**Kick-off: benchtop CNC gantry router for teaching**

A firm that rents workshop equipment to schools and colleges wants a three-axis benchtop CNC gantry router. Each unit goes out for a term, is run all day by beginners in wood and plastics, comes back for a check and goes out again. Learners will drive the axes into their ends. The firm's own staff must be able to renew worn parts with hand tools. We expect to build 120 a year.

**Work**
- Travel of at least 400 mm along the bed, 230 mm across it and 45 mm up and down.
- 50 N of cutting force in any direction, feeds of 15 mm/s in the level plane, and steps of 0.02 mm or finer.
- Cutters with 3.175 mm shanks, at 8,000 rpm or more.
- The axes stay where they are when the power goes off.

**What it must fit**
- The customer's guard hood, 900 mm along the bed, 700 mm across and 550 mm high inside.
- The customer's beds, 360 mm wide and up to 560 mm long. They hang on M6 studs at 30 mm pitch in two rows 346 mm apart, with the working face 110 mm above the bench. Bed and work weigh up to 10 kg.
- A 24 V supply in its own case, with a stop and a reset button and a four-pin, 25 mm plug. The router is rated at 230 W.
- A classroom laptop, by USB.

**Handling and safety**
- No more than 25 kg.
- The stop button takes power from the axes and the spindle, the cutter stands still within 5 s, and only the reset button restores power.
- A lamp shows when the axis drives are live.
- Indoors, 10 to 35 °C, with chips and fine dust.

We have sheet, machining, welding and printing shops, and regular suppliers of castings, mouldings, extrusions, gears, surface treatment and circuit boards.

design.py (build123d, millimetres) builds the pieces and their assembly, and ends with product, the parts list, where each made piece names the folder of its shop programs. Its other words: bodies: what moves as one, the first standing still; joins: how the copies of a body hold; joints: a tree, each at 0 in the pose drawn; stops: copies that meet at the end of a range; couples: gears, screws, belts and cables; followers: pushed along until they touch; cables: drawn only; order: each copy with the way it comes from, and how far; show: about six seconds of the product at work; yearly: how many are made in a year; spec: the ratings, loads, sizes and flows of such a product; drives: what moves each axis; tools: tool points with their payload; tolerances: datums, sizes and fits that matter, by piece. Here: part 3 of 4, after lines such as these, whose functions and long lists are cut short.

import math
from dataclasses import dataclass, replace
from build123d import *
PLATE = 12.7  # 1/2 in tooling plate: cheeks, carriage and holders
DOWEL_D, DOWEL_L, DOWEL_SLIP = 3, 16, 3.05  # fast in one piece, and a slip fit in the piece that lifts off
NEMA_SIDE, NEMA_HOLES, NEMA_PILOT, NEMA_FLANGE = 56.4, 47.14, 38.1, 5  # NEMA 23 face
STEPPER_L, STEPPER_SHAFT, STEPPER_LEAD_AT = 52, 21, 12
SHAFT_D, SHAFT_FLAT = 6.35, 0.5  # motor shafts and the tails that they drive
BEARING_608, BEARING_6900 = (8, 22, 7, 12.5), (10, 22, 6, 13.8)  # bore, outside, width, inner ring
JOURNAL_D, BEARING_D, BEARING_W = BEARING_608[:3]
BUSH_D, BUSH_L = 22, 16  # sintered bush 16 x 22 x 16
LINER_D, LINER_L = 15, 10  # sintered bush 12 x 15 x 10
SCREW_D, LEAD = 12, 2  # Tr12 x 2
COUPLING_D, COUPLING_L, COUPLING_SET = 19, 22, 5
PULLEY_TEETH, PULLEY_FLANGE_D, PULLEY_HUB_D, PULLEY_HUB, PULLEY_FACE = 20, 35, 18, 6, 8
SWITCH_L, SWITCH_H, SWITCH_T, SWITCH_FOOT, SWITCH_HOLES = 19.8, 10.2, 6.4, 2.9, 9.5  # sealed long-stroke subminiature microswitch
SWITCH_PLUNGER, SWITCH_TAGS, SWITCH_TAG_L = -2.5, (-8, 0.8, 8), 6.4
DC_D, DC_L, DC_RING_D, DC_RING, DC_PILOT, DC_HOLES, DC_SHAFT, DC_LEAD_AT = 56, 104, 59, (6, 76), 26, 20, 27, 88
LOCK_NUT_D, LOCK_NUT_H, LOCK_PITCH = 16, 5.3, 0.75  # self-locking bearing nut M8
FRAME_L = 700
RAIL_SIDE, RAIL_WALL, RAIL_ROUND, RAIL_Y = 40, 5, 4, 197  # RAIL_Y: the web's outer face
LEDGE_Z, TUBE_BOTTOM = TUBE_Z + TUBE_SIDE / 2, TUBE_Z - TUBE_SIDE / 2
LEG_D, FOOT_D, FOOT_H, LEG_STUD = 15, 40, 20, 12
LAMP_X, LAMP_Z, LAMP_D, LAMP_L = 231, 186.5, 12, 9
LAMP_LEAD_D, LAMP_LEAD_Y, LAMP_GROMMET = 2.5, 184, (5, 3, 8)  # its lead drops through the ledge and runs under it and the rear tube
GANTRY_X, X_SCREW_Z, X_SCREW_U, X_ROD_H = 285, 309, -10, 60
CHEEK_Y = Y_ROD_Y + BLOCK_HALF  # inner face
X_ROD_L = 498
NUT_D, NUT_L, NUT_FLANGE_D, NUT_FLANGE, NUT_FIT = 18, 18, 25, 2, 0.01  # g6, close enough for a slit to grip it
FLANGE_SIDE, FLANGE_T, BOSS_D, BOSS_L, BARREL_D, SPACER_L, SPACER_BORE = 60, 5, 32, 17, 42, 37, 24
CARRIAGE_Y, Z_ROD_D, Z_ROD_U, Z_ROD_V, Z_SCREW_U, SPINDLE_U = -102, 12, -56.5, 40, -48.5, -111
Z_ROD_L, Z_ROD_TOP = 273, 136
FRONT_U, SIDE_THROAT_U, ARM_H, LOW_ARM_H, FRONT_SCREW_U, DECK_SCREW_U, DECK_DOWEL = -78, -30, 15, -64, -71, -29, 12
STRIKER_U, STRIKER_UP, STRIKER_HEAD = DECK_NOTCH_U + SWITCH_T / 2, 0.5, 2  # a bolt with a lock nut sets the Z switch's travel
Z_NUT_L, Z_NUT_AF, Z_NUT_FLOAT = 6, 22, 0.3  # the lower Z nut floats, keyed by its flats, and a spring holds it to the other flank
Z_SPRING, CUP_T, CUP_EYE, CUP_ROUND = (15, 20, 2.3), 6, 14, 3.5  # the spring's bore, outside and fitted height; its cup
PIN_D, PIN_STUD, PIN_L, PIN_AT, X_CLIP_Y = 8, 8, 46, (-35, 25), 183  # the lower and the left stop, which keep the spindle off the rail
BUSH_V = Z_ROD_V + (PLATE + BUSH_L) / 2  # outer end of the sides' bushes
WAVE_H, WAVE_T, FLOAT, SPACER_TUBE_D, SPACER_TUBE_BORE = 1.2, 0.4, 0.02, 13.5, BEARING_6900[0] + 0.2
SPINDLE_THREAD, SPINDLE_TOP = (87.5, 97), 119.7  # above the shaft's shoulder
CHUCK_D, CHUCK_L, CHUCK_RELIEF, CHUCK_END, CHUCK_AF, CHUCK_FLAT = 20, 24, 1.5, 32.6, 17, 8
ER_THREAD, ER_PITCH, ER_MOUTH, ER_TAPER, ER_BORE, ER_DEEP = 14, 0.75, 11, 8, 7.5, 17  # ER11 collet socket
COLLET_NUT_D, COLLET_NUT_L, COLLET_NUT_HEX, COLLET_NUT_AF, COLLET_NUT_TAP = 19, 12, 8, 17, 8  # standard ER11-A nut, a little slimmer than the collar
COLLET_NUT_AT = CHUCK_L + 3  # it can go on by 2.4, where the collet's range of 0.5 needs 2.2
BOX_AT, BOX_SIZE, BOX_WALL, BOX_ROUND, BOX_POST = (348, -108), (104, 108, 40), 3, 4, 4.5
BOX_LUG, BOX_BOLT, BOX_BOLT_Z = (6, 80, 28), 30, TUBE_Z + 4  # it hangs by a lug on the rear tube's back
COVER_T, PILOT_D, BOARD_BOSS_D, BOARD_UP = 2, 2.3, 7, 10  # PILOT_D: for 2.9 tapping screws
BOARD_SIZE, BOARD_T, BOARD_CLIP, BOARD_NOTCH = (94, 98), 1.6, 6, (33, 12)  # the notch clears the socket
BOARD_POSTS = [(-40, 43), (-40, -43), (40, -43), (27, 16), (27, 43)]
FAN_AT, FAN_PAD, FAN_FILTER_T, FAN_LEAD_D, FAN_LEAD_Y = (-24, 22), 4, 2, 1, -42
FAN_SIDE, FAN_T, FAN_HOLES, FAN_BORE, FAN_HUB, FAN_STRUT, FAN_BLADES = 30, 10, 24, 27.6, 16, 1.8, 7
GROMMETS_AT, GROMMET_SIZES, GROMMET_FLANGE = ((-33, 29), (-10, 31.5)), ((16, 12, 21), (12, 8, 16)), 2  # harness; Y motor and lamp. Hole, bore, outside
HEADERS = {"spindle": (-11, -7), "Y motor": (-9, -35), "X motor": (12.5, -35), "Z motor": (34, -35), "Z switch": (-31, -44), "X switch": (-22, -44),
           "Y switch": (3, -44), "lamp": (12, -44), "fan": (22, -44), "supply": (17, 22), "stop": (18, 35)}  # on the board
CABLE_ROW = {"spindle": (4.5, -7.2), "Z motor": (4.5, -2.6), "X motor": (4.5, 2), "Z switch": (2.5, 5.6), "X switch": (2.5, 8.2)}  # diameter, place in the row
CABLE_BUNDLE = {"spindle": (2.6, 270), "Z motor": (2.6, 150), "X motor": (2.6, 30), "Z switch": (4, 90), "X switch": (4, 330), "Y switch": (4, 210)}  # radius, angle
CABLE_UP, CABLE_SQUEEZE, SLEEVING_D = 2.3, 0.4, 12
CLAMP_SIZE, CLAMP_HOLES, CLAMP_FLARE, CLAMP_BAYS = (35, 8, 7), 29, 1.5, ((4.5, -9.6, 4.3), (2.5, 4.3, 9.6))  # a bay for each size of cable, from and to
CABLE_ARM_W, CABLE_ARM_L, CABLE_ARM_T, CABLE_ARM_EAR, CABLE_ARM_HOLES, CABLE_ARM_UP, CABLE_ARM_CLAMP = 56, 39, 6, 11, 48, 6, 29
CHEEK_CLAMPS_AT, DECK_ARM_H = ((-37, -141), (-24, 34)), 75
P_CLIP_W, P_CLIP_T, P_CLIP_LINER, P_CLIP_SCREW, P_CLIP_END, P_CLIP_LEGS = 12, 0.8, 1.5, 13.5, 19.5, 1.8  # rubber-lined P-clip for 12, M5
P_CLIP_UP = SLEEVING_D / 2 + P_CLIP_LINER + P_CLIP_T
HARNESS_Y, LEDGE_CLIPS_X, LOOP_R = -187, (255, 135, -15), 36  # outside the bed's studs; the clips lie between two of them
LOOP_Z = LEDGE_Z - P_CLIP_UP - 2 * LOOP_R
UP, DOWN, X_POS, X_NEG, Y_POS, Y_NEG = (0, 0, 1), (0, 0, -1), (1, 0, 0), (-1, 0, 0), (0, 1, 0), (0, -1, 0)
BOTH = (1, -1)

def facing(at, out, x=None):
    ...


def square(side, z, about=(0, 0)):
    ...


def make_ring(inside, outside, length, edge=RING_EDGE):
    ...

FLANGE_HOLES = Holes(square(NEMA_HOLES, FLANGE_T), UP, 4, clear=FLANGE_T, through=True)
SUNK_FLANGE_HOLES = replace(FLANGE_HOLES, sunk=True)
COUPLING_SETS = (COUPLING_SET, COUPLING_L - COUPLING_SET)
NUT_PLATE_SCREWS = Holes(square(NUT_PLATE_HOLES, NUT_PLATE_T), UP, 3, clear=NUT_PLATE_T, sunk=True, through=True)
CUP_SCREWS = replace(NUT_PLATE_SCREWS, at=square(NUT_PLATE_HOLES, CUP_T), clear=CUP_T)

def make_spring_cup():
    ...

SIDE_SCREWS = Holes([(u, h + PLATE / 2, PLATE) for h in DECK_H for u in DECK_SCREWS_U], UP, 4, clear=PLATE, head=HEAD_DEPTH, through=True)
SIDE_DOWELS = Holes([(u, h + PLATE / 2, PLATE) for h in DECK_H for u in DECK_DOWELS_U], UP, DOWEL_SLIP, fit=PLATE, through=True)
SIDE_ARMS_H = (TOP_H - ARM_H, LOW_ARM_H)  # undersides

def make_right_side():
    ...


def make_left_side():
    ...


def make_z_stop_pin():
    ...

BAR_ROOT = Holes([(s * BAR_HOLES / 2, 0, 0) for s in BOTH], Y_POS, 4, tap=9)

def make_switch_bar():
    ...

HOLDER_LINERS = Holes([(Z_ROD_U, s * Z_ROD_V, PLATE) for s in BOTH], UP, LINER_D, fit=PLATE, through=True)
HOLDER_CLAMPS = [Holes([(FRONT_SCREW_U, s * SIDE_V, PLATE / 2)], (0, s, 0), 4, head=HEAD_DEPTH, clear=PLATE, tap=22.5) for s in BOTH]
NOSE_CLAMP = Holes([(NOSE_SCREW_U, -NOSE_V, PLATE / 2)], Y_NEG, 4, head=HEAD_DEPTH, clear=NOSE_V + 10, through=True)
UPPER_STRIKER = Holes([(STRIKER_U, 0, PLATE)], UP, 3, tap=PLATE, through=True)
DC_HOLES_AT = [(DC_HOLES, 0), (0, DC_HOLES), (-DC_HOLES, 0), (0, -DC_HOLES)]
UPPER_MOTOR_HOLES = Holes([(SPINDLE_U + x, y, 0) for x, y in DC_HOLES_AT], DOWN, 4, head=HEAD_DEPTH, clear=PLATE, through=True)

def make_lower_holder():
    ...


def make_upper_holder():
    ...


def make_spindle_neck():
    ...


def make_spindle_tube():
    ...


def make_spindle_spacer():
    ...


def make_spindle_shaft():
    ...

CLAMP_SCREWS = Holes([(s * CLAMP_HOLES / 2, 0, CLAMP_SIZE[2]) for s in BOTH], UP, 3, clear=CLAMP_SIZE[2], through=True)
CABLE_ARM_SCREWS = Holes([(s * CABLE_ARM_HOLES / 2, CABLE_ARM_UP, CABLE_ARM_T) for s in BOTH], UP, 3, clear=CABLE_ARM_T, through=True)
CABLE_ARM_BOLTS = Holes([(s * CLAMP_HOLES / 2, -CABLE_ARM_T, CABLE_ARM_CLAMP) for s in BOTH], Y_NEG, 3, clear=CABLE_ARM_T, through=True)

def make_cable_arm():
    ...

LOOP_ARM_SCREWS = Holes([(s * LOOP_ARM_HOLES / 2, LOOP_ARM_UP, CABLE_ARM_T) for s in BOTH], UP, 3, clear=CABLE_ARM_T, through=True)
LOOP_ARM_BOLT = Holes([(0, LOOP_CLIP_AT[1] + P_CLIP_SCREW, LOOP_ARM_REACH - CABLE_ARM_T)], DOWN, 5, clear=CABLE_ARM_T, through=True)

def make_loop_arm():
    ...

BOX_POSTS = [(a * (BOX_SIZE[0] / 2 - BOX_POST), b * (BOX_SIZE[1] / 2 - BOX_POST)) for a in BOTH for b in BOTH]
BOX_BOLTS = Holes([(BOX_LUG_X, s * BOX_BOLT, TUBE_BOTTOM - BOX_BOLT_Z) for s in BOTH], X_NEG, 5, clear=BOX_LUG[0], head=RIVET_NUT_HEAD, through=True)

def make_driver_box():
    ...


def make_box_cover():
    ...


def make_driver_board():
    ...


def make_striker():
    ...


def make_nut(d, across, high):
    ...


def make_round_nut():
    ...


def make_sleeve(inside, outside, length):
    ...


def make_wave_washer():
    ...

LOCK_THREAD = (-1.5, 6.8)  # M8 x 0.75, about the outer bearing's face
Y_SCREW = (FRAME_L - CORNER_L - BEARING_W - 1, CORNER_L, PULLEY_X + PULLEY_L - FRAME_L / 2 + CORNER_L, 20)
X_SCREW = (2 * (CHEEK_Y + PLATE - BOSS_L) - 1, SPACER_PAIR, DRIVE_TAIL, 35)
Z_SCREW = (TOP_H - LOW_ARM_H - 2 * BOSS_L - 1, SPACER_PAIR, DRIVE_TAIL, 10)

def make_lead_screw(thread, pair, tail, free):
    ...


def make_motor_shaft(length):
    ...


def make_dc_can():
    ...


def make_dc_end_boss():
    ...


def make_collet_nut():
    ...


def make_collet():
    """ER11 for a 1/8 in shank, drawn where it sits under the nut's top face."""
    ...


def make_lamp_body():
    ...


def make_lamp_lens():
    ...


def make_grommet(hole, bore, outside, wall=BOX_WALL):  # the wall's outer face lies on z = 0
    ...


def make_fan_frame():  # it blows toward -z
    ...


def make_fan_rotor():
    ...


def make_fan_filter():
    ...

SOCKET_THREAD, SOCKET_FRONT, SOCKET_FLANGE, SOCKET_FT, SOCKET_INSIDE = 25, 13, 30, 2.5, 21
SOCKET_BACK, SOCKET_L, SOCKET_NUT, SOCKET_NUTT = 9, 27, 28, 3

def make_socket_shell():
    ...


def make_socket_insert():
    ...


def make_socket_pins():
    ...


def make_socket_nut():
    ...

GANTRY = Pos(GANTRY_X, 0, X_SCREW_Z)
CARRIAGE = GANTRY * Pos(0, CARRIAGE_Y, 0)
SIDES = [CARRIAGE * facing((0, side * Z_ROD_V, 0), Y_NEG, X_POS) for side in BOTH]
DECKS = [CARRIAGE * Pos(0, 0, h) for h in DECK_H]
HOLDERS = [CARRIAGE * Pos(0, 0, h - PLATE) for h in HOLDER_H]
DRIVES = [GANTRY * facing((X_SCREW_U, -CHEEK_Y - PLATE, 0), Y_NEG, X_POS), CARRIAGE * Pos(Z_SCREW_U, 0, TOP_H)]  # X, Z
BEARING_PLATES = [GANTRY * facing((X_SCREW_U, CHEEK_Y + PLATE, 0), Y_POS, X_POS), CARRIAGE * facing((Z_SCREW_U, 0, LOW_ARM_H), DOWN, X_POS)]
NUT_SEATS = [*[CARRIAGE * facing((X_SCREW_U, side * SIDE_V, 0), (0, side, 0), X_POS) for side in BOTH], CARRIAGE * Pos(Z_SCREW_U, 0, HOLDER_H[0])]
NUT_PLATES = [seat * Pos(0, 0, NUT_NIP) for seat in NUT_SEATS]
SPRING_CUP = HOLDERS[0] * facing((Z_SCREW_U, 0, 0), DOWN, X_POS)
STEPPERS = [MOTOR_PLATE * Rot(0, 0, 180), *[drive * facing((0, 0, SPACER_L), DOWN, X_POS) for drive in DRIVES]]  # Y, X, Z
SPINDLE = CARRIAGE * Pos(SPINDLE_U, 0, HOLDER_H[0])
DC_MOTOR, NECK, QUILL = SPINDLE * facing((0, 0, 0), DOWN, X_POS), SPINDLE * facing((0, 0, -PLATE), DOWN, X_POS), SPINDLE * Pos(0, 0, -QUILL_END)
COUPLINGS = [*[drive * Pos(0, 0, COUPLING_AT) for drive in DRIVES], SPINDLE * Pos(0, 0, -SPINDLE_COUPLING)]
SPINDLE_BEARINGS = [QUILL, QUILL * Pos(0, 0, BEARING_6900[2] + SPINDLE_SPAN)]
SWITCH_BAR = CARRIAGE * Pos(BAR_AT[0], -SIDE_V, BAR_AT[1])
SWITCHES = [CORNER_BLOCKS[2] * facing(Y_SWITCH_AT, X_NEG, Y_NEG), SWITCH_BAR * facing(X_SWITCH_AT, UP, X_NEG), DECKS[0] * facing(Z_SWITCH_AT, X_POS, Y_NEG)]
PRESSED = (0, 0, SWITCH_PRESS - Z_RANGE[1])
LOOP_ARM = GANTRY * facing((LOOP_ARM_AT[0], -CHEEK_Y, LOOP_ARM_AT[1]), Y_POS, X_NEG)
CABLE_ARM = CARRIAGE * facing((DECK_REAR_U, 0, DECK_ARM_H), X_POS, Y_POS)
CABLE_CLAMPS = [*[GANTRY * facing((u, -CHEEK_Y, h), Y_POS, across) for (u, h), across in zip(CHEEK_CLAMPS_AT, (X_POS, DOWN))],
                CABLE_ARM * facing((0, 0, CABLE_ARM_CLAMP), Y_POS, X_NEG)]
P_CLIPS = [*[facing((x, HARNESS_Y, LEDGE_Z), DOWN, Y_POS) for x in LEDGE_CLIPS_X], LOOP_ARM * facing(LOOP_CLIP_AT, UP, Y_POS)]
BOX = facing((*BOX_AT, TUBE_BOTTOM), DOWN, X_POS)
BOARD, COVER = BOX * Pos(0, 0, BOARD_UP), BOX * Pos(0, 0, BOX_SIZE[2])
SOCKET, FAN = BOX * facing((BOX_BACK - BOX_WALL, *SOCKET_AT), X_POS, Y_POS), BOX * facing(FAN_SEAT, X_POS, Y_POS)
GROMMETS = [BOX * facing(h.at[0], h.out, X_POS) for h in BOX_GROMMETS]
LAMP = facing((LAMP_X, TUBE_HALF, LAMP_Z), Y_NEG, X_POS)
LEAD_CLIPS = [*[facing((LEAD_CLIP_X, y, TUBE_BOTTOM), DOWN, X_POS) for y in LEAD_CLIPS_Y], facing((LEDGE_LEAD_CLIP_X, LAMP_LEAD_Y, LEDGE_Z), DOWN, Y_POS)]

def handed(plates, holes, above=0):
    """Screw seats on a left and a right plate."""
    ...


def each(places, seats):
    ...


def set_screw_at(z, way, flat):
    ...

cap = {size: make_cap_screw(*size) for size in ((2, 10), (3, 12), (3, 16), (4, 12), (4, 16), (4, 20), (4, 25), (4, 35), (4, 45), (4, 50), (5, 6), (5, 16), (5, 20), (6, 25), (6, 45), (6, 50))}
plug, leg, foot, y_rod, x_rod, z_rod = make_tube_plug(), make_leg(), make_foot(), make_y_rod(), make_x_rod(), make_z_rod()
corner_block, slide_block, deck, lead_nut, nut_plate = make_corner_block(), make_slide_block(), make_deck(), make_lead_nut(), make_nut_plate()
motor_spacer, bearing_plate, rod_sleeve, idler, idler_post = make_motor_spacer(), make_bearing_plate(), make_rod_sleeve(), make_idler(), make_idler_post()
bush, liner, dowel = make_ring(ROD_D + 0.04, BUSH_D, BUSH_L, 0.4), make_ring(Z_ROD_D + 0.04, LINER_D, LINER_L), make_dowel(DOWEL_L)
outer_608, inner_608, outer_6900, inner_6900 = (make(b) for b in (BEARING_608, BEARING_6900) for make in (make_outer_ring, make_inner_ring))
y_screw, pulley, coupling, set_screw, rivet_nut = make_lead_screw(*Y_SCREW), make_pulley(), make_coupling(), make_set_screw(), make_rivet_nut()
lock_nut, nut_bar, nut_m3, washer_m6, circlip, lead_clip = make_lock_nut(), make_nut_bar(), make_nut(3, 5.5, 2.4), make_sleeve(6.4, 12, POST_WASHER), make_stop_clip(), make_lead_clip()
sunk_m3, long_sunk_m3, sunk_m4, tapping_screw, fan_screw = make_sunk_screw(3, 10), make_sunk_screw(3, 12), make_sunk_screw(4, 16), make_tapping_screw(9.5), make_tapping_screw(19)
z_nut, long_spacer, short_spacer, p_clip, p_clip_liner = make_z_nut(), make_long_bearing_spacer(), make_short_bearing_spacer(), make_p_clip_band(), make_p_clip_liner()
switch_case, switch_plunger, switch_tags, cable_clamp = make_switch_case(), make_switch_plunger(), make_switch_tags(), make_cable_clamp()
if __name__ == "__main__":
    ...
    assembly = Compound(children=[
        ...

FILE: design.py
        *[GANTRY * facing((0, 0, s * X_ROD_H), Y_POS) * x_rod for s in BOTH],  # X rod
        *[GANTRY * facing((0, X_CLIP_Y, s * X_ROD_H), Y_POS, DOWN) * circlip for s in BOTH],  # Stop clip
        DRIVES[0] * Pos(0, 0, -BOSS_L) * make_lead_screw(*X_SCREW),  # X screw-1
        DRIVES[1] * Pos(0, 0, -BOSS_L) * make_lead_screw(*Z_SCREW),  # Z screw-1
        *[place * motor_spacer for place in DRIVES],  # Motor spacer
        *[place * cap[4, 50] for place in each(DRIVES, FLANGE_HOLES.seats(SPACER_L - FLANGE_T + NEMA_FLANGE))],  # Tie screw
        *[place * bearing_plate for place in BEARING_PLATES],  # Bearing plate
        *[place * sunk_m4 for place in each(BEARING_PLATES, SUNK_FLANGE_HOLES.seats())],  # Bearing plate screw
        *[place * coupling for place in COUPLINGS],  # Coupling
        *[place * set_screw for place in each(COUPLINGS, [set_screw_at(z, X_POS, SHAFT_FLAT) for z in COUPLING_SETS])],  # Coupling set screw
        SIDES[0] * make_left_side(),  # Left side-1
        SIDES[1] * make_right_side(),  # Right side-1
        *[place * deck for place in DECKS],  # Deck
        *[place * cap[4, 16] for place in handed(SIDES, SIDE_SCREWS)],  # Side screw
        *[place * dowel for place in handed(SIDES, SIDE_DOWELS, -PLATE - DOWEL_L / 2)],  # Side dowel
        *[CARRIAGE * facing((0, side * (BUSH_V - BUSH_L), s * X_ROD_H), (0, side, 0)) * bush for side in BOTH for s in BOTH],  # Guide bush
        *[place * lead_nut for place in NUT_SEATS[:2]],  # Lead nut
        *[place * z_nut for place in (NUT_SEATS[2], SPRING_CUP * Pos(0, 0, Z_NUT_FLOAT))],  # Z nut
        SPRING_CUP * Pos(0, 0, Z_NUT_FLOAT + NUT_FLANGE) * make_sleeve(*Z_SPRING),  # Nut spring-1
        SPRING_CUP * make_spring_cup(),  # Spring cup-1
        *[SPRING_CUP * seat * long_sunk_m3 for seat in CUP_SCREWS.seats()],  # Cup screw
        *[place * nut_plate for place in NUT_PLATES],  # Nut plate
        *[place * sunk_m3 for place in each(NUT_PLATES, NUT_PLATE_SCREWS.seats())],  # Nut plate screw
        *[CARRIAGE * Pos(Z_ROD_U, side * Z_ROD_V, h + ARM_H) * Rot(0, 0, 180) * rod_sleeve for side in BOTH for h in SIDE_ARMS_H],  # Rod sleeve
        *[CARRIAGE * Pos(Z_ROD_U, side * Z_ROD_V, Z_ROD_TOP - Z_ROD_L / 2) * z_rod for side in BOTH],  # Z rod
        SWITCH_BAR * make_switch_bar(),  # Switch bar-1
        *[SWITCH_BAR * seat * cap[4, 20] for seat in BAR_ROOT.seats(PLATE)],  # Switch bar screw
        HOLDERS[0] * make_upper_holder(),  # Upper holder-1
        HOLDERS[1] * make_lower_holder(),  # Lower holder-1
        *[place * liner for place in each(HOLDERS, HOLDER_LINERS.seats(-LINER_L))],  # Holder bush
        *[place * cap[4, 16] for place in each(HOLDERS, [h.seats()[0] for h in HOLDER_CLAMPS])],  # Holder clamp screw
        HOLDERS[1] * NOSE_CLAMP.seats()[0] * cap[4, 45],  # Nose screw-1
        HOLDERS[0] * UPPER_STRIKER.seats(STRIKER_UP)[0] * make_striker(),  # Striker-1
        HOLDERS[0] * facing((STRIKER_U, 0, 0), DOWN, Y_POS) * nut_m3,  # Striker nut-1
        HOLDERS[0] * facing((*PIN_AT, 0), DOWN) * make_z_stop_pin(),  # Z stop pin-1
        DC_MOTOR * make_dc_can(),  # Spindle motor-1
        SPINDLE * Pos(0, 0, DC_RING[0]) * make_ring(DC_D, DC_RING_D, DC_RING[1] - DC_RING[0]),  # Flux ring-1
        DC_MOTOR * Pos(0, 0, -DC_L) * make_dc_end_boss(),  # Motor end boss-1
        DC_MOTOR * make_motor_shaft(DC_SHAFT),  # Spindle motor shaft-1
        *[HOLDERS[0] * seat * cap[4, 16] for seat in UPPER_MOTOR_HOLES.seats()],  # Spindle motor screw
        NECK * make_spindle_neck(),  # Spindle neck-1
        *[NECK * seat * cap[4, 16] for seat in FLANGE_HOLES.seats()],  # Neck screw
        QUILL * make_spindle_tube(),  # Spindle tube-1
        *[place * outer_6900 for place in SPINDLE_BEARINGS],  # Spindle outer ring
        *[place * inner_6900 for place in SPINDLE_BEARINGS],  # Spindle inner ring
        SPINDLE_BEARINGS[1] * Pos(0, 0, -WAVE_H) * make_wave_washer(),  # Wave spring-1
        QUILL * make_spindle_shaft(),  # Spindle shaft-1
        QUILL * Pos(0, 0, BEARING_6900[2]) * make_spindle_spacer(),  # Spindle spacer-1
        SPINDLE_BEARINGS[1] * Pos(0, 0, BEARING_6900[2]) * make_round_nut(),  # Spindle lock nut-1
        QUILL * Pos(0, 0, -COLLET_NUT_AT) * make_collet(),  # Collet-1

        QUILL * Pos(0, 0, -COLLET_NUT_AT) * make_collet_nut(),  # Collet nut-1
        *[place * switch_case for place in SWITCHES],  # Home switch
        *[place * Pos(0, -pressed, 0) * switch_plunger for place, pressed in zip(SWITCHES, PRESSED)],  # Switch plunger
        *[place * switch_tags for place in SWITCHES],  # Switch tags
        *[place * Pos(s * SWITCH_HOLES / 2, 0, SWITCH_T) * cap[2, 10] for place in SWITCHES for s in BOTH],  # Switch screw
        LOOP_ARM * make_loop_arm(),  # Loop arm-1
        CABLE_ARM * make_cable_arm(),  # Cable arm-1
        *[place * cap[3, 12] for place in each([LOOP_ARM], LOOP_ARM_SCREWS.seats()) + each([CABLE_ARM], CABLE_ARM_SCREWS.seats())],  # Cable arm screw
        *[place * cable_clamp for place in CABLE_CLAMPS],  # Cable clamp
        *[place * cap[3, 12] for place in each(CABLE_CLAMPS[:2], CLAMP_SCREWS.seats())],  # Cable clamp screw
        *[CABLE_CLAMPS[2] * seat * cap[3, 16] for seat in CLAMP_SCREWS.seats()],  # Cable clamp bolt
        *[CABLE_ARM * seat * nut_m3 for seat in CABLE_ARM_BOLTS.seats()],  # Cable clamp nut
        *[place * p_clip for place in P_CLIPS],  # P clip
        *[place * p_clip_liner for place in P_CLIPS],  # P clip liner
        *[place * Pos(P_CLIP_SCREW, 0, P_CLIP_LEGS) * cap[5, 6] for place in P_CLIPS[:3]],  # P clip screw
        P_CLIPS[3] * Pos(P_CLIP_SCREW, 0, P_CLIP_LEGS) * cap[5, 16],  # P clip bolt-1
        LOOP_ARM * LOOP_ARM_BOLT.seats()[0] * make_nut(5, 8, 4.7),  # P clip nut-1
        BOX * make_driver_box(),  # Driver box-1
        *[BOX * facing((x + BOX_LUG[0], y, z), X_POS) * cap[5, 20] for x, y, z in BOX_BOLTS.at],  # Box screw
        GROMMETS[0] * make_grommet(*GROMMET_SIZES[0]),  # Harness grommet-1
        GROMMETS[1] * make_grommet(*GROMMET_SIZES[1]),  # Grommet-1
        COVER * make_box_cover(),  # Box cover-1
        *[COVER * Pos(x, y, COVER_T) * tapping_screw for x, y in BOX_POSTS],  # Cover screw
        BOARD * make_driver_board(),  # Driver board-1
        *[BOARD * Pos(x, y, BOARD_T) * tapping_screw for x, y in BOARD_POSTS],  # Board screw
        FAN * make_fan_frame(),  # Fan-1
        FAN * make_fan_rotor(),  # Fan rotor-1
        FAN * Pos(0, 0, FAN_T) * make_fan_filter(),  # Fan filter-1
        *[FAN * Pos(*p) * fan_screw for p in square(FAN_HOLES, FAN_T + FAN_FILTER_T)],  # Fan screw
        SOCKET * make_socket_shell(),  # Supply socket-1
        SOCKET * make_socket_insert(),  # Socket insert-1
        SOCKET * make_socket_pins(),  # Socket pins-1
        SOCKET * Pos(0, 0, BOX_WALL) * make_socket_nut(),  # Socket nut-1
        LAMP * make_lamp_body(),  # Lamp-1
        LAMP * make_lamp_lens(),  # Lamp lens-1
        facing((LAMP_X, LAMP_LEAD_Y, LEDGE_Z), DOWN) * make_grommet(*LAMP_GROMMET, RAIL_WALL),  # Lamp grommet-1
        *[place * lead_clip for place in LEAD_CLIPS],  # Lead clip
    ])


# ================================================================ product
def n(name, *numbers):
    """Copies of a piece, by numbers and ranges."""
    return [f"{name}-{i}" for k in numbers for i in (range(k[0], k[1] + 1) if isinstance(k, tuple) else [k])]


def rings(*numbers):
    return n("Bearing outer ring", *numbers) + n("Bearing inner ring", *numbers)


def put(copies, way=None, travel=30):
    step = {"put": [copies] if isinstance(copies, str) else copies}
    return step | {"from": list(way), "travel": travel} if way else step


def group(name, steps, way=None, travel=30):
    return [{"group": name, "steps": steps}, put("@" + name, way, travel)]


def at(place, x=0, y=0, z=0):
    return [round(v, 2) for v in (place * Pos(x, y, z)).position]


def thread(male, d, pitch, start, end):
    return {"male": male, "d": d, "pitch": pitch, "from": list(start), "to": list(end)}


def on_axis(male, d, pitch, z0, z1):
    return thread(male, d, pitch, (0, 0, z0), (0, 0, z1))


def made(name, material, finish, **more):
    return {name: {"folder": name.lower().replace(" ", "_"), "material": material, "finish": finish, **more}}


def bought(name, material, finish, grams, **more):
    return {"bought": name, "material": material, "finish": finish, "grams": grams, **more}


def lead_screw(length, pair, *_):
    threads = [on_axis(True, SCREW_D, LEAD, 0, -length), on_axis(True, JOURNAL_D, LOCK_PITCH, *(pair + z for z in LOCK_THREAD))]
    return bought(f"rolled lead screw Tr12x2, thread {length:.0f} long, ends machined, journals 8 f6 at the drive and 8 k5 at the far end", "steel C15", "bright steel", round(0.75 * length + 22), threads=threads)


def cable(d, *stops, finish="#b4b4b4 rubber"):
    """stops: (body, point, heading); a heading of None follows the neighbours."""
    through = []
    for i, (body, point, heading) in enumerate(stops):
        heading = Vector(heading) if heading else (Vector(stops[i + 1][1]) - Vector(point)).normalized() + (Vector(point) - Vector(stops[i - 1][1])).normalized()
        through.append([body, [round(v, 1) for v in Vector(point)], [round(v, 3) for v in heading.normalized()]])
    return {"d": d, "finish": finish, "through": through}


def plug_of(name, pin=(0, 0)):
    return "frame", at(BOARD * Pos(*pin), *HEADERS[name], BOARD_T + 9), DOWN


def plugged(name, toward, pin=(0, 0)):
    """A lead from its plug on the board, and over the board's parts toward a place in the box."""
    start = Vector(HEADERS[name]) + Vector(pin)
    over = start + (Vector(toward) - start).normalized() * 12
    return [plug_of(name, pin), ("frame", at(COVER, over.X, over.Y, -6), None)]


def clamped(body, clamp, way):
    """The row where it enters and leaves a clamp; way: with (1) or against (-1) the clamp's y."""
    plane = Plane(clamp)
    return [(body, at(clamp, 0, end * way * CLAMP_SIZE[1] / 2), plane.y_dir * way, plane.x_dir, plane.z_dir) for end in (-1, 1)]


def bundled(name, way):
    """One cable of the round bundle, from its plug along the bundle's way."""
    radius, angle = CABLE_BUNDLE[name]
    return [*plugged(name, BUNDLE_START), *[(body, at(facing(point, heading, Vector(heading).cross(Vector(across)).cross(Vector(heading))) * Rot(0, 0, angle), radius), heading)
                                            for body, point, heading, across in way]]


def harness(name, way, *tail):
    """One cable in the bundle to the gantry, in the flat row along its way, and then on its own."""
    d, offset = CABLE_ROW[name]
    row = [(body, Vector(point) + Vector(across).normalized() * offset + Vector(*up) * (d - CABLE_SQUEEZE) / 2, heading) for body, point, heading, across, *up in way]
    return cable(d, *bundled(name, OUT_OF_BOX + TO_GANTRY), *row, *tail)


def tag(switch):
    return at(SWITCHES[switch], SWITCH_TAGS[1], 1.5 - SWITCH_FOOT - SWITCH_TAG_L, SWITCH_T / 2)


def outlet(motor):
    return at(STEPPERS[motor], NEMA_SIDE / 2 + 2, 0, -STEPPER_LEAD_AT)


CHEEK_RUN, BUNDLE_START, LOW_CLAMP_U, LOOP_X = CABLE_UP - CHEEK_Y, (GROMMETS_AT[0][0], 20), CHEEK_CLAMPS_AT[0][0], LEDGE_CLIPS_X[-1] - 23
OUT_OF_BOX = [  # body, middle of the bundle or row, heading, the way across it
    ("frame", at(COVER, *BUNDLE_START, -6.5), Y_NEG, X_POS), *[("frame", at(GROMMETS[0], 0, 0, z), Y_NEG, X_POS) for z in (-7, 3)]]
TO_GANTRY = [  # in braided sleeving; the loop rolls in one plane outside the bed's studs, at a radius of three times the bundle's diameter
    ("frame", (309, -180, 100), (-0.7, -0.6, 0.45), Y_NEG), ("frame", (293, HARNESS_Y, 121), (-0.5, 0, 0.87), Y_NEG),
    *[("frame", at(clip, 0, end * P_CLIP_W / 2, P_CLIP_UP), X_NEG, Y_NEG) for clip in P_CLIPS[:3] for end in BOTH],
    ("frame", (LOOP_X, HARNESS_Y, LOOP_Z + 2 * LOOP_R), X_NEG, Y_NEG), ("frame", (LOOP_X - LOOP_R, HARNESS_Y, LOOP_Z + LOOP_R), DOWN, Y_NEG),
    *[("gantry", at(P_CLIPS[3], 0, along, P_CLIP_UP), X_POS, Y_NEG) for along in (-60, -P_CLIP_W, P_CLIP_W)]]
UP_THE_CHEEK = [
    *[("gantry", at(GANTRY, LOW_CLAMP_U, y, h), heading, X_POS) for y, h, heading in ((-200, -198, (0, -0.2, 1)), (-219, -171, (0, -0.8, 0.6)), (-231, -158, (0, -0.45, 0.9)))],
    *clamped("gantry", CABLE_CLAMPS[0], -1), ("gantry", at(GANTRY, -31, CHEEK_RUN, -118), (1, 0, 2), (2, 0, -1)), ("gantry", at(GANTRY, -19, CHEEK_RUN, -84), UP, X_POS),
    ("gantry", at(GANTRY, -52, CHEEK_RUN, 6), UP, X_POS), *clamped("gantry", CABLE_CLAMPS[1], -1), ("gantry", at(GANTRY, 4, CHEEK_RUN, CHEEK_CLAMPS_AT[1][1]), X_POS, DOWN)]
TO_CARRIAGE = [
    *UP_THE_CHEEK, ("gantry", at(GANTRY, 45, -226, 0), (0.3, 0.1, -1), X_NEG), ("gantry", at(GANTRY, 66, -215, -60), (0.2, 0.4, -1), X_NEG),
    ("gantry", at(GANTRY, 74, -172, -98), Y_POS, X_NEG), ("gantry", at(GANTRY, 64, -120, -50), (-0.25, 0.4, 1), (-1, -0.5, 0)),
    ("carriage", at(CABLE_ARM, 0, -16, CABLE_ARM_L + 13), UP, Y_NEG), *clamped("carriage", CABLE_CLAMPS[2], -1)]

ALUMINIUM, BRIGHT, BLUISH, BRONZE = "aluminium 6061-T6", "aluminium", "#c3cbe0 anodised aluminium", "#d9822b bronze"
STEPPER = "round NEMA 23 stepper motor, 56 x 52, D shaft 6.35, 1 N m, 2 A"
DC_NAME = "brushed DC spindle motor 56 x 104, 24 V 150 W, 10000 rpm, 0.11 N m"
SWITCH_NAME = "sealed long-stroke subminiature microswitch 20 x 10 x 6.4, 2.2 overtravel, 5 A 250 V, solder"
SOCKET_NAME = "GX aviation connector, 25 mm panel socket, 4 pins, 250 V, 20 A"
FAN_NAME, P_CLIP_NAME = "axial fan 30 x 30 x 10, 12 V 0.07 A, 7 m3/h", "rubber-lined P-clip for 12 mm, 12 wide, M5"
LAMP_NAME = "self-adhesive indicator lamp 12 x 9, LED, 24 V DC, red, with its lead"
# Screws go in with medium threadlocker. The clamps take 2.4 N m in the blocks, 1.6 in the cheeks, 1 in the sides and the nose and 0.6 at the Z rods;
# the tie screws take 0.8, the nut plates 0.3
STANDARD = {
    "Leg screw": "ISO4762 M6x50", "Corner bolt": "ISO4762 M6x45", "Corner clamp screw": "ISO4762 M4x25", "Bearing outer ring": "BEARING 608", "Bearing inner ring": "BEARING 608",
    "Motor plate screw": "ISO4762 M5x20", "Y motor screw": "ISO4762 M4x16", "Idler washer": "ISO7089 M6",
    "Pulley set screw": "ISO4026 M4x6", "Idler screw": "ISO4762 M6x25", "Cheek screw": "ISO4762 M4x16", "Block clamp screw": "ISO4762 M4x35", "Cheek dowel": "ISO2338 3x16",
    "Jaw screw": "ISO4762 M4x20", "Tie screw": "ISO4762 M4x50", "Bearing plate screw": "ISO10642 M4x16", "Coupling set screw": "ISO4026 M4x6", "Side screw": "ISO4762 M4x16",
    "Side dowel": "ISO2338 3x16", "Nut plate screw": "ISO10642 M3x10", "Switch bar screw": "ISO4762 M4x20", "Holder clamp screw": "ISO4762 M4x16", "Nose screw": "ISO4762 M4x45",
    "Striker": "ISO4017 M3x20", "Striker nut": "ISO4032 M3", "Spindle motor screw": "ISO4762 M4x16", "Neck screw": "ISO4762 M4x16", "Spindle outer ring": "BEARING 6900", "Spindle inner ring": "BEARING 6900",
    "Switch screw": "ISO4762 M2x10", "Cable arm screw": "ISO4762 M3x12", "Cable clamp screw": "ISO4762 M3x12", "Cable clamp bolt": "ISO4762 M3x16", "Cable clamp nut": "ISO4032 M3",
    "Box screw": "ISO4762 M5x20", "Cover screw": "TAPPING 2.9x9.5", "Board screw": "TAPPING 2.9x9.5", "Fan screw": "TAPPING 2.9x19", "Cup screw": "ISO10642 M3x12",
    "Y striker": "ISO2338 3x12", "P clip screw": "ISO4762 M5x6", "P clip bolt": "ISO4762 M5x16", "P clip nut": "ISO4032 M5"}
PIECES = {
    **made("Left rail", "aluminium 6063-T6", BRIGHT), **made("Right rail", "aluminium 6063-T6", BRIGHT),
    **made("Front tube", "aluminium 6063-T6", "#565c5c paint"), **made("Rear tube", "aluminium 6063-T6", "#565c5c paint"),
    **made("Leg", "free-cutting steel 11SMnPb30", "zinc steel", threads=[on_axis(True, 8, 1.25, -2.5, -LEG_STUD)]),
    **made("Foot", ALUMINIUM, BRIGHT, threads=[on_axis(False, 8, 1.25, 0, FOOT_H)]),
    **{k: v for name in ("Tube plug", "Corner block", "Motor plate", "Idler", "Slide block", "Left cheek", "Right cheek", "Deck", "Switch bar", "Upper holder", "Lower holder")
       for k, v in made(name, ALUMINIUM, BRIGHT).items()},
    **{k: v for name in ("Left side", "Right side", "Motor spacer", "Bearing plate", "Nut plate", "Spring cup", "Spindle neck", "Spindle tube") for k, v in made(name, ALUMINIUM, BLUISH).items()},
    **{k: v for name in ("Y rod", "X rod", "Z rod") for k, v in made(name, "hardened shaft steel", "ground steel").items()},
    **{k: v for name in ("Idler post", "Nut bar", "Spindle spacer", "Long bearing spacer", "Short bearing spacer")
       for k, v in made(name, "free-cutting steel 11SMnPb30", "blackened steel").items()},
    **made("Z stop pin", "free-cutting steel 11SMnPb30", "zinc steel", threads=[on_axis(True, 4, 0.7, -1.4, -PIN_STUD)]),
    **made("Lead nut", "phosphor bronze", BRONZE, threads=[on_axis(False, SCREW_D, LEAD, -NUT_L, NUT_FLANGE)]), **made("Rod sleeve", "phosphor bronze", BRONZE),
    **made("Z nut", "phosphor bronze", BRONZE, threads=[on_axis(False, SCREW_D, LEAD, -Z_NUT_L, NUT_FLANGE)]),
    **made("Spindle shaft", "alloy steel 42CrMo4", "ground steel", threads=[on_axis(True, ER_THREAD, ER_PITCH, -CHUCK_END, -CHUCK_L - CHUCK_RELIEF), on_axis(True, 10, 1, *SPINDLE_THREAD)]),
    **{k: v for name in ("Loop arm", "Cable arm", "Cable clamp", "Driver box") for k, v in made(name, "PA12", "light grey plastic").items()},
    **made("Box cover", "aluminium 5052-H32", BRIGHT), **made("Driver board", "FR4", "green"),
    **{name: {"bought": size, "finish": "bright steel" if size.startswith(("BEARING", "ISO2338")) else "zinc steel"} for name, size in STANDARD.items()},
    "Y screw": lead_screw(*Y_SCREW), "X screw": lead_screw(*X_SCREW), "Z screw": lead_screw(*Z_SCREW),
    "Stepper flange": bought(STEPPER, "die-cast aluminium", "aluminium", 45),
    "Stepper body": bought(STEPPER, "laminated steel", "#e00000 paint", 540),
    "Stepper shaft": bought(STEPPER, "stainless steel 303", "ground steel", 8),
    "Spindle motor": bought(DC_NAME, "steel", "black paint", 780, threads=[thread(False, 4, 0.7, (*p, 0), (*p, -10)) for p in DC_HOLES_AT]),
    "Flux ring": bought(DC_NAME, "steel", "zinc steel", 145), "Motor end boss": bought(DC_NAME, "steel", "zinc steel", 10),
    "Spindle motor shaft": bought(DC_NAME, "steel", "ground steel", 10),
    "Pulley": bought("timing pulley T5, 20 teeth, 6 mm belt, bore 6.35", "aluminium 6061", "aluminium", 22,
                     threads=[thread(False, 4, 0.7, (x * SHAFT_D / 2, y * SHAFT_D / 2, PULLEY_HUB / 2), (x * PULLEY_HUB_D / 2, y * PULLEY_HUB_D / 2, PULLEY_HUB / 2)) for x, y in ((1, 0), (0, 1))]),
    "Belt": bought("timing belt T5, 6 wide, endless, 1050 long, 210 teeth, polyurethane on steel cords", "polyurethane rubber", "#d8d800 rubber", 15, flexible=True),
    "Coupling": bought("flexible beam coupling 19 x 22, bores 6.35, relieved inside, with set screws", "aluminium 7075", "aluminium", 13,
                       threads=[thread(False, 4, 0.7, (SHAFT_D / 2, 0, z), (COUPLING_D / 2, 0, z)) for z in COUPLING_SETS]),
    "Guide bush": bought("sintered bronze bush 16 x 22 x 16", "sintered bronze SINT-A50, oil-soaked", BRONZE, 19),
    "Holder bush": bought("sintered iron bush 12 x 15 x 10", "sintered steel SINT-A10, oil-soaked", "bright steel", 3.7),
    "Nut spring": bought("crest-to-crest wave spring 20 x 15, 5 high free, 60 N at 2.3", "stainless spring steel 301", "bright steel", 0.7),
    "Wave spring": bought("wave spring washer for a 22 mm bearing, 21.6 x 17 x 0.4, 2 high free, 90 N at 1.2", "spring steel", "bright steel", 0.45, flexible=True),
    "Lock nut": bought("self-locking bearing nut M8x0.75, 16 x 5.3", "steel", "bright steel", 5, threads=[on_axis(False, JOURNAL_D, LOCK_PITCH, 0, LOCK_NUT_H)]),
    "Stop clip": bought("shaft circlip DIN 471 16 x 1, groove 15.2 x 1.1", "spring steel", "zinc steel", 0.756),
    "Spindle lock nut": bought("slotted round nut M10x1, 16 wide, 6 thick", "steel", "blackened steel", 5, threads=[on_axis(False, 10, 1, 0, 6)]),
    "Collet": bought("ER11 collet for 3.175 shanks", "spring steel", "ground steel", 7),
    "Collet nut": bought("ER11-A collet nut M14x0.75, 19 x 12, eccentric lip", "hardened alloy steel", "bright steel", 11, threads=[on_axis(False, ER_THREAD, ER_PITCH, 0, -COLLET_NUT_TAP)]),
    "Rivet nut": bought("blind rivet nut M5, reduced head, sheet 0.5-3, steel", "zinc steel", "zinc steel", 1.6, threads=[on_axis(False, 5, 0.8, -6.4, -11.9)]),
    "Grommet": bought("rubber grommet for a 12 mm hole, 12 x 8, 3 mm panel", "rubber", "black rubber", 1.03, flexible=True),
    "Harness grommet": bought("rubber grommet for a 16 mm hole, 16 x 12, 3 mm panel", "rubber", "black rubber", 1.5, flexible=True),
    "Lamp grommet": bought("rubber grommet for a 5 mm hole, 5 x 3, 5 mm panel", "rubber", "#b4b4b4 rubber", 0.3, flexible=True),
    "P clip": bought(P_CLIP_NAME, "steel", "zinc steel", 5.9, flexible=True), "P clip liner": bought(P_CLIP_NAME, "rubber EPDM", "black rubber", 1.3, flexible=True),
    "Fan": bought(FAN_NAME, "pbt", "black plastic", 5.2), "Fan rotor": bought(FAN_NAME, "pbt", "black plastic", 3.6),
    "Fan filter": bought("dust filter for a 30 mm fan, 2 thick, nylon mesh", "pa6", "black plastic", 0.9),
    "Home switch": bought(SWITCH_NAME, "pbt", "black plastic", 1.3), "Switch plunger": bought(SWITCH_NAME, "pbt", "red plastic", 0.02),
    "Switch tags": bought(SWITCH_NAME, "brass", "silver-plated", 0.28),
    "Supply socket": bought(SOCKET_NAME, "zinc alloy, nickel plated", "nickel", 24, threads=[on_axis(True, SOCKET_THREAD, 1, 0, SOCKET_FRONT)]),
    "Socket insert": bought(SOCKET_NAME, "phenolic", "black plastic", 4.4), "Socket pins": bought(SOCKET_NAME, "brass, silver plated", "brass", 5.5),
    "Socket nut": bought(SOCKET_NAME, "brass, nickel plated", "nickel", 4.7, threads=[on_axis(False, SOCKET_THREAD, 1, 0, SOCKET_NUTT)]),
    "Lamp": bought(LAMP_NAME, "brass, chrome plated", "chrome", 4),
    "Lamp lens": bought(LAMP_NAME, "pc", "#e00000 plastic", 0.5),
    "Lead clip": bought("self-adhesive cable clip for 2.5 mm, 10 x 8, nylon", "pa6", "black plastic", 0.2)}

BODIES = {
    "frame": ["Rear tube-1"],
    "gantry": [*n("Slide block", (1, 4)), *n("Guide bush", (1, 8)), *n("Lead nut", (1, 4)), "Left cheek-1", "Right cheek-1", *n("Cheek screw", (1, 8)), *n("Block clamp screw", (1, 8)),
               *n("Cheek dowel", (1, 8)), *n("Jaw screw", (1, 4)), *n("X rod", 1, 2), *n("Stop clip", 1, 2), "Motor spacer-1", *n("Tie screw", (1, 4)), "Bearing plate-1", *n("Bearing plate screw", (1, 4)),
               *n("Bearing outer ring", (7, 10)), "Stepper flange-2", "Stepper body-2", "Y striker-1", "Loop arm-1", *n("Cable arm screw", 1, 2),
               *n("Cable clamp", 1, 2), *n("Cable clamp screw", (1, 4)), "P clip-4", "P clip liner-4", "P clip bolt-1", "P clip nut-1"],
    "carriage": ["Left side-1", "Right side-1", *n("Deck", 1, 2), *n("Side screw", (1, 8)), *n("Side dowel", (1, 8)), *n("Jaw screw", (5, 8)), *n("Guide bush", (9, 12)), *n("Lead nut", 5, 6),
                 *n("Nut plate", 1, 2), *n("Nut plate screw", (1, 8)), *n("Rod sleeve", (1, 4)), *n("Z rod", 1, 2), "Switch bar-1", *n("Switch bar screw", 1, 2),
                 "Motor spacer-2", *n("Tie screw", (5, 8)), "Bearing plate-2", *n("Bearing plate screw", (5, 8)), *n("Bearing outer ring", (11, 13)), "Stepper flange-3", "Stepper body-3",
                 *n("Home switch", 2, 3), *n("Switch tags", 2, 3), *n("Switch screw", (3, 6)), "Cable arm-1", *n("Cable arm screw", 3, 4), "Cable clamp-3",
                 *n("Cable clamp bolt", 1, 2), *n("Cable clamp nut", 1, 2)],
    "slide": ["Upper holder-1", "Lower holder-1", *n("Holder bush", (1, 4)), *n("Holder clamp screw", (1, 4)), "Nose screw-1", "Striker-1", "Striker nut-1", "Z stop pin-1", "Nut plate-3",
              *n("Z nut", 1, 2), "Nut spring-1", "Spring cup-1", *n("Cup screw", (1, 4)),
              *n("Nut plate screw", (9, 12)), "Spindle motor-1", "Flux ring-1", "Motor end boss-1", *n("Spindle motor screw", (1, 4)), "Spindle neck-1", *n("Neck screw", (1, 4)),
              "Spindle tube-1", *n("Spindle outer ring", 1, 2), "Wave spring-1"],
    "spindle": ["Spindle shaft-1", "Spindle spacer-1", *n("Spindle inner ring", 1, 2), "Spindle lock nut-1", "Collet-1", "Collet nut-1", "Coupling-3", *n("Coupling set screw", 5, 6), "Spindle motor shaft-1"],
    "left screw": ["Y screw-1", *n("Bearing inner ring", (1, 3)), "Long bearing spacer-1", "Lock nut-1", "Pulley-1", *n("Pulley set screw", 1, 2)],
    "right screw": ["Y screw-2", *n("Bearing inner ring", (4, 6)), "Long bearing spacer-2", "Lock nut-2", "Pulley-2", *n("Pulley set screw", 3, 4)],
    "Y rotor": ["Stepper shaft-1", "Pulley-3", *n("Pulley set screw", 5, 6)],
    "left idler": ["Idler-1", "Bearing outer ring-14"], "right idler": ["Idler-2", "Bearing outer ring-15"],
    "X screw": ["X screw-1", *n("Bearing inner ring", (7, 10)), "Short bearing spacer-1", "Lock nut-3", "Coupling-1", *n("Coupling set screw", 1, 2), "Stepper shaft-2"],
    "Z screw": ["Z screw-1", *n("Bearing inner ring", (11, 13)), "Short bearing spacer-2", "Lock nut-4", "Coupling-2", *n("Coupling set screw", 3, 4), "Stepper shaft-3"],
    "fan": ["Fan rotor-1"], **{f"{axis} plunger": [f"Switch plunger-{i + 1}"] for i, axis in enumerate("YXZ")}}

BEARING_SEATS = ["Corner block-1", "Corner block-1", "Corner block-2", "Corner block-3", "Corner block-3", "Corner block-4", "Motor spacer-1", "Motor spacer-1",
                 "Bearing plate-1", "Bearing plate-1", "Motor spacer-2", "Motor spacer-2", "Bearing plate-2", "Idler-1", "Idler-2"]
JOINS = [
    *[[f"Bearing outer ring-{i + 1}", seat, "press"] for i, seat in enumerate(BEARING_SEATS)],
    *[[f"Bearing inner ring-{i}", screw, "press"] for i, screw in ((3, "Y screw-1"), (6, "Y screw-2"), (9, "X screw-1"), (10, "X screw-1"), (13, "Z screw-1"))],  # far ends only
    *[[f"Rivet nut-{i}", "Rear tube-1", "crimp"] for i in range(1, 5)],
    *[[f"Tube plug-{i}", "Rear tube-1" if i % 2 else "Front tube-1", "glue"] for i in range(1, 5)],  # epoxy
    ["Lamp-1", "Left rail-1", "glue"], *[[clip, "Rear tube-1", "glue"] for clip in n("Lead clip", 1, 2)], ["Lead clip-3", "Left rail-1", "glue"],  # their adhesive pads
    *[[f"Corner block-{i}", f"Y rod-{(i + 1) // 2}", "clamp"] for i in range(1, 5)],
    *[[f"Slide block-{(i + 1) // 2}", f"Guide bush-{i}", "clamp"] for i in range(1, 9)],
    *[[f"Slide block-{i}", f"Lead nut-{i}", "clamp"] for i in range(1, 5)],
    *[[f"Cheek dowel-{i}", f"Slide block-{(i + 1) // 2}", "press"] for i in range(1, 9)], ["Y striker-1", "Slide block-4", "press"],
    *[[cheek, rod, "clamp"] for cheek in ("Left cheek-1", "Right cheek-1") for rod in n("X rod", 1, 2)],
    *[[side, f"Guide bush-{i + k}", "clamp"] for side, i in (("Left side-1", 9), ("Right side-1", 11)) for k in (0, 1)],
    *[[f"Side dowel-{i + 1}", f"Deck-{i // 2 % 2 + 1}", "press"] for i in range(8)],
    *[[side, f"Rod sleeve-{i + k}", "clamp"] for side, i in (("Left side-1", 1), ("Right side-1", 3)) for k in (0, 1)],
    *[[f"Rod sleeve-{i}", f"Z rod-{(i + 1) // 2}", "clamp"] for i in range(1, 5)],
    *[[holder, f"Holder bush-{i + k}", "clamp"] for holder, i in (("Upper holder-1", 1), ("Lower holder-1", 3)) for k in (0, 1)],
    ["Lower holder-1", "Spindle tube-1", "clamp"], ["Spindle tube-1", "Spindle neck-1", "press"], ["Spindle outer ring-1", "Spindle tube-1", "press"],
    ["Harness grommet-1", "Driver box-1", "snap"], ["Grommet-1", "Driver box-1", "snap"], ["Lamp grommet-1", "Left rail-1", "snap"],
    ["Socket insert-1", "Supply socket-1", "glue"], ["Socket pins-1", "Socket insert-1", "glue"], ["Lamp lens-1", "Lamp-1", "press"]]


def hinge(name, on, place, axis):
    return {"name": name, "type": "hinge", "on": on, "moves": name, "at": at(place), "axis": list(axis)}


def slide(name, on, moves, point, axis, travel):
    return {"name": name, "type": "slide", "on": on, "moves": moves, "at": point, "axis": list(axis), "range": [round(v, 2) for v in travel]}


def switch_steps(i, way):
    return [put([f"Home switch-{i}", f"Switch plunger-{i}", f"Switch tags-{i}"], way, 15), put(n("Switch screw", 2 * i - 1, 2 * i), way, 15)]


def block_steps(i, out):
    steps = [put(f"Slide block-{i}"), put(n("Cheek dowel", 2 * i - 1, 2 * i), out), *[put("Y striker-1", Y_POS)] * (i == 4),
             put(f"Guide bush-{2 * i - 1}", X_NEG), put(f"Guide bush-{2 * i}", X_POS), put(f"Lead nut-{i}", X_NEG)]
    return group(f"slide block {i}", steps, X_POS if i % 2 == 0 else X_NEG, FRAME_L)


# A housing goes onto its screw with one bearing in it; at the far end a sleeve pushes on the inner ring. A second bearing follows, pushed on both rings.
def y_side_steps(k, out):
    rear, front, b = 2 * k - 1, 2 * k, 3 * k
    steps = [put(f"Y rod-{k}"), *block_steps(2 * k - 1, out), *block_steps(2 * k, out), put(f"Y screw-{k}", X_POS, FRAME_L),
             *group(f"rear corner {k}", [put(f"Corner block-{rear}"), put(rings(b - 2), X_NEG), *switch_steps(1, Y_POS) * (k == 2)], X_POS, 70),
             put(f"Long bearing spacer-{k}", X_POS, 60), put(rings(b - 1), X_POS, 40),
             *group(f"front corner {k}", [put(f"Corner block-{front}"), put(rings(b), X_NEG)], X_NEG, 60),
             put(f"Lock nut-{k}", X_POS), put(n("Corner clamp screw", rear, front), out)]
    return [*group(f"Y side {k}", steps, out, 60), put(n("Corner bolt", rear, front), out, 60)]


def drive_steps(k, b, out):
    """Spacers, lock nut, coupling and motor of the X (1) or Z (2) screw; b is the first of its bearings."""
    back = [-v for v in out]
    return [*group(f"spacer {k}", [put(f"Motor spacer-{k}"), put(rings(b), back)], out, 60), put(f"Short bearing spacer-{k}", out, 50), put(rings(b + 1), out, 50),
            put(f"Lock nut-{k + 2}", out, 45), put(f"Coupling-{k}", out, 40), put(f"Coupling set screw-{2 * k - 1}", X_POS, 25),
            put([f"Stepper flange-{k + 1}", f"Stepper body-{k + 1}", f"Stepper shaft-{k + 1}"], out, 40), put(n("Tie screw", (4 * k - 3, 4 * k)), out, 60),
            put(f"Coupling set screw-{2 * k}", X_POS, 25)]


def nut_steps(nut, k, out, travel=30):
    return [put(nut, out, travel), put(f"Nut plate-{k}", out, travel), put(n("Nut plate screw", (4 * k - 3, 4 * k)), out)]


def cheek_screw_steps(k, out):
    return put(n("Cheek screw", (4 * k - 3, 4 * k)) + n("Block clamp screw", (4 * k - 3, 4 * k)), out, 45)


def p_clip_step(i, way):
    return put([f"P clip-{i}", f"P clip liner-{i}"], way)


SPINDLE_STEPS = [
    put("Spindle shaft-1"), put(["Spindle outer ring-1", "Spindle inner ring-1"], UP, 130), put("Spindle spacer-1", UP, 130), put("Spindle tube-1", UP, 130), put("Wave spring-1", UP, 50),
    put(["Spindle outer ring-2", "Spindle inner ring-2"], UP, 50), put("Spindle lock nut-1", UP, 40), put("Coupling-3", UP), put("Coupling set screw-5", X_POS),
    put("Spindle neck-1", UP, 60), *group("collet", [put("Collet nut-1"), {"put": ["Collet-1"], "path": [[0, 0, 0.78], [0.42, 0, 0], [0, 0, 25]]}], DOWN)]
SLIDE_STEPS = [  # both Z nuts go in on a short length of screw, and the upper is turned until the lower floats, before its plate is tightened
    put("Upper holder-1"), put(n("Holder bush", 1, 2), UP), put("Z nut-2", DOWN), put("Nut spring-1", DOWN), put("Spring cup-1", DOWN), put(n("Cup screw", (1, 4)), DOWN),
    *nut_steps("Z nut-1", 3, UP), put("Striker-1", UP), put("Striker nut-1", DOWN), put("Z stop pin-1", DOWN),
    put(["Spindle motor-1", "Flux ring-1", "Motor end boss-1", "Spindle motor shaft-1"], UP, 40), put(n("Spindle motor screw", (1, 4)), DOWN),
    *group("spindle", SPINDLE_STEPS, DOWN, 40), put(n("Neck screw", (1, 4)), DOWN), put("Coupling set screw-6", X_POS, 25),
    *group("lower holder", [put("Lower holder-1"), put(n("Holder bush", 3, 4), UP)], DOWN, 70), put("Nose screw-1", Y_NEG, 55)]
CARRIAGE_STEPS = [
    put("Left side-1"), put(n("Guide bush", 9, 10), Y_POS), put(n("Jaw screw", 5, 6), X_POS), *nut_steps("Lead nut-5", 1, Y_POS),
    *group("upper deck", [put("Deck-1"), *switch_steps(3, X_POS)], Y_NEG),
    *group("lower deck", [put("Deck-2"), *group("Z bearing plate", [put("Bearing plate-2"), put(rings(13), UP)], DOWN), put(n("Bearing plate screw", (5, 8)), DOWN)], Y_NEG),
    put(n("Side dowel", (1, 4)), Y_POS), put(n("Side screw", 2, 4), Y_POS),
    *group("right side", [put("Right side-1"), put(n("Guide bush", 11, 12), Y_NEG), put(n("Jaw screw", 7, 8), X_POS),
                          put("Switch bar-1", Y_NEG), put(n("Switch bar screw", 1, 2), Y_POS), *switch_steps(2, UP)], Y_NEG),
    put(n("Side dowel", (5, 8)), Y_NEG), put(n("Side screw", 6, 8), Y_NEG), put(n("Rod sleeve", 1, 3), UP),
    {"put": n("Rod sleeve", 2, 4), "path": [[0, 0, 20], [-50, 0, 0]]},
    *group("Z slide", SLIDE_STEPS, X_NEG, 90), put(n("Z rod", 1, 2), UP, Z_ROD_L),
    put(n("Side screw", 1, 3) + n("Holder clamp screw", 1, 3), Y_POS), put(n("Side screw", 5, 7) + n("Holder clamp screw", 2, 4), Y_NEG),
    put("Z screw-1", UP, 160), *drive_steps(2, 11, UP),
    *group("cable arm", [put("Cable arm-1"), put("Cable clamp-3", UP), put(n("Cable clamp bolt", 1, 2), UP), put(n("Cable clamp nut", 1, 2), DOWN)], X_POS, 50),
    put(n("Cable arm screw", 3, 4), X_POS, 70)]
BRIDGE_STEPS = [  # the second X nut is run down the screw, and the two are turned to their flanks by their flats before the plates are tightened
    *group("carriage", CARRIAGE_STEPS), put(n("X rod", 1, 2), Y_POS, X_ROD_L), {"put": n("Stop clip", 1, 2), "in_place": "opened"}, put("X screw-1", Y_NEG, X_ROD_L),
    *nut_steps("Lead nut-6", 2, Y_NEG, 140)]
GANTRY_STEPS = [  # each cheek goes sideways onto its dowels; the rods are clamped last, so that the slide blocks set the width
    *group("right cheek", [put("Right cheek-1"), put(n("Cable clamp", 1, 2), Y_POS), put(n("Cable clamp screw", (1, 4)), Y_POS)], Y_NEG), cheek_screw_steps(2, Y_NEG),
    {"group": "bridge", "steps": BRIDGE_STEPS}, {"put": ["@bridge"], "path": [[0, 35, 0], [0, 0, 120]]},
    put("Left cheek-1", Y_POS, 60), cheek_screw_steps(1, Y_POS), put(n("Jaw screw", (1, 4)), X_POS),
    *group("X bearing plate", [put("Bearing plate-1"), put(rings(9), Y_NEG)], Y_POS, 50), put(n("Bearing plate screw", (1, 4)), Y_POS), put(rings(10), Y_POS), *drive_steps(1, 7, Y_NEG),
    *group("loop arm", [put("Loop arm-1"), p_clip_step(4, Y_POS), put("P clip bolt-1", Y_POS), put("P clip nut-1", Y_NEG)], Y_POS, 50), put(n("Cable arm screw", 1, 2), Y_POS, 50)]
BOX_STEPS = [  # it is built, plugged up and shut on the bench; the cover carries nothing
    put("Driver box-1"), {"put": ["Supply socket-1", "Socket insert-1", "Socket pins-1"], "path": [[-SOCKET_FRONT - 0.5, 0, 0], [0, 0, -40]]}, put("Socket nut-1", X_POS),
    put("Driver board-1", DOWN, 40), put(n("Board screw", (1, 5)), DOWN, 40), put(["Fan-1", "Fan rotor-1"], X_POS), put("Fan filter-1", X_POS), put(n("Fan screw", (1, 4)), X_POS),
    put(["Harness grommet-1", "Grommet-1"], DOWN), put("Box cover-1", DOWN), put(n("Cover screw", (1, 4)), DOWN)]

ORDER = [
    put("Rear tube-1"), put("Tube plug-1", Y_POS, 40), put("Tube plug-3", Y_NEG, 40), put(n("Rivet nut", (1, 4)), X_POS),
    put(["Left rail-1", "Right rail-1"], UP), *group("front member", [put("Front tube-1"), put("Tube plug-2", Y_POS, 40), put("Tube plug-4", Y_NEG, 40)], DOWN),
    *group("rear left leg", [put("Leg-1"), put("Foot-1", DOWN)], Y_POS), *group("front left leg", [put("Leg-2"), put("Foot-2", DOWN)], Y_POS),
    *group("rear right leg", [put("Leg-3"), put("Foot-3", DOWN)], Y_NEG), *group("front right leg", [put("Leg-4"), put("Foot-4", DOWN)], Y_NEG),
    put(n("Leg screw", (1, 4)), UP, 60), put(["Lamp-1", "Lamp lens-1"], Y_NEG), put("Lamp grommet-1", DOWN), put(n("Lead clip", (1, 3)), DOWN),
    *y_side_steps(1, Y_POS), *y_side_steps(2, Y_NEG), *GANTRY_STEPS,
    *group("driver box", BOX_STEPS, X_POS, 60), put(n("Box screw", 1, 2), X_POS), *[p_clip_step(i, DOWN) for i in (1, 2, 3)], put(n("P clip screw", (1, 3)), DOWN),
    *group("Y motor", [put("Motor plate-1"), put(["Stepper flange-1", "Stepper body-1", "Stepper shaft-1"], X_NEG),
                       put("Pulley-3", X_POS), put("Pulley set screw-5", UP, 15), put("Pulley set screw-6", Y_NEG, 15), put(n("Nut bar", 1, 2), X_POS), put(n("Y motor screw", (1, 4)), X_NEG, 60),
                       put(n("Idler post", 1, 2), X_POS), *[step for k in (1, 2) for step in group(f"idler {k}", [put(f"Idler-{k}"), put(rings(13 + k), X_POS)], X_POS)],
                       put(n("Idler washer", 1, 2), X_POS), put(n("Idler screw", 1, 2), X_POS)], X_POS, 80),
    put(n("Motor plate screw", 1, 2), X_POS), put(n("Pulley", 1, 2), X_POS), put(n("Pulley set screw", 1, 3), UP, 15), put(n("Pulley set screw", 2, 4), Y_NEG, 15),
    {"put": ["Belt-1"], "in_place": "wound"}]

# Electrics. The 24 V 14.6 A supply has a case of its own, with the stop and reset buttons behind a 1 A fuse, and plugs into the 20 A socket
# (+24 V, 0 V, stop, reset). Rated load takes 9.6 A and the peak 13.3 A, by 1.5 mm2 wires and the 15 A plug J1.
#   Stop loop: the stop button feeds the coils of K1 and K2. Reset pulls them in, and K1's first pole holds them from the stop button alone, so that no
#     motor can hold or restart them. When they drop, RUN resets the step drivers and tells the microcontroller.
#   +24 V, 5 A fuse F1 (3.3 A): the 12 V converter U1 (0.5 A) and, through K1's second pole, VMOT.
#   VMOT: step drivers A2 to A4 with their heat sinks (1.5 A peak a phase, 1 A each from the rail, 1.1 W lost in each) and the red lamp (20 mA, J10).
#   +24 V, 10 A fuse F2 (6.3 A), K2: VSPIN, the spindle alone, by shunt R10, plug J6, 2 x 1 mm2, switch Q1 and diode D1. Released, K2 brakes it through R9 in 2 s.
#     U3 reads the motor's own current. U4 chops it at 10 A, whatever the duty, and drops both relays when it has been over 7.1 A for 0.5 to 3 s.
#   +12 V: the fan (70 mA, J11), which holds the box's air 11 K over the room's at 9 W, and microcontroller A1 (USB), whose +5 V (50 mA) feeds the logic.
#   Y motor: A2, J3. X motor: A3, J4. Z motor: A4, J5. Each has 4 x 0.34 mm2.
#   Home switches Y, X, Z: inputs D10, D9, D12 by J7 to J9, each a screened pair on COM and NC. The axes have no brakes or encoders: the screws lock.
#   A lead fits only sockets of its own pin-out: motors JST XH 4-way, home switches XH 2-way, fan XH 3-way, lamp PH 2-way, stop loop (J2) PH 3-way.
#     The three-way plugs are wired on pins 1 and 3.
CABLES = [
    cable(SLEEVING_D, *[stop[:3] for stop in TO_GANTRY], finish="#b4b4b4 fabric"),
    cable(2.5, *bundled("Y switch", OUT_OF_BOX), ("frame", (319, -180, 89), None), ("frame", (335, -194, 86), None), ("frame", (349, -197, 94), UP), ("frame", tag(0), X_NEG)),
    harness("X motor", UP_THE_CHEEK, ("gantry", at(GANTRY, 24, CHEEK_RUN, 27), (1, -0.1, -0.7)), ("gantry", at(GANTRY, 38, -262, 0), None), ("gantry", at(GANTRY, 40, -286, -4), None), ("gantry", outlet(1), X_NEG)),
    harness("Z motor", TO_CARRIAGE, ("carriage", at(CARRIAGE, -3, 3, 94), UP), ("carriage", at(CARRIAGE, -2, 0, 118), UP), ("carriage", outlet(2), X_NEG)),
    harness("spindle", TO_CARRIAGE, ("carriage", at(CARRIAGE, -4, 17, 88), None), ("carriage", at(CARRIAGE, -15, 42, 104), None), ("slide", at(CARRIAGE, -60, 57, 141), None),
            ("slide", at(CARRIAGE, -96, 48, 149), None), ("slide", at(DC_MOTOR, 0, -DC_D / 2 - 2, -DC_LEAD_AT), Y_NEG)),
    harness("Z switch", TO_CARRIAGE, ("carriage", at(CARRIAGE, -6, -4, 78), None), ("carriage", tag(2), X_NEG)),
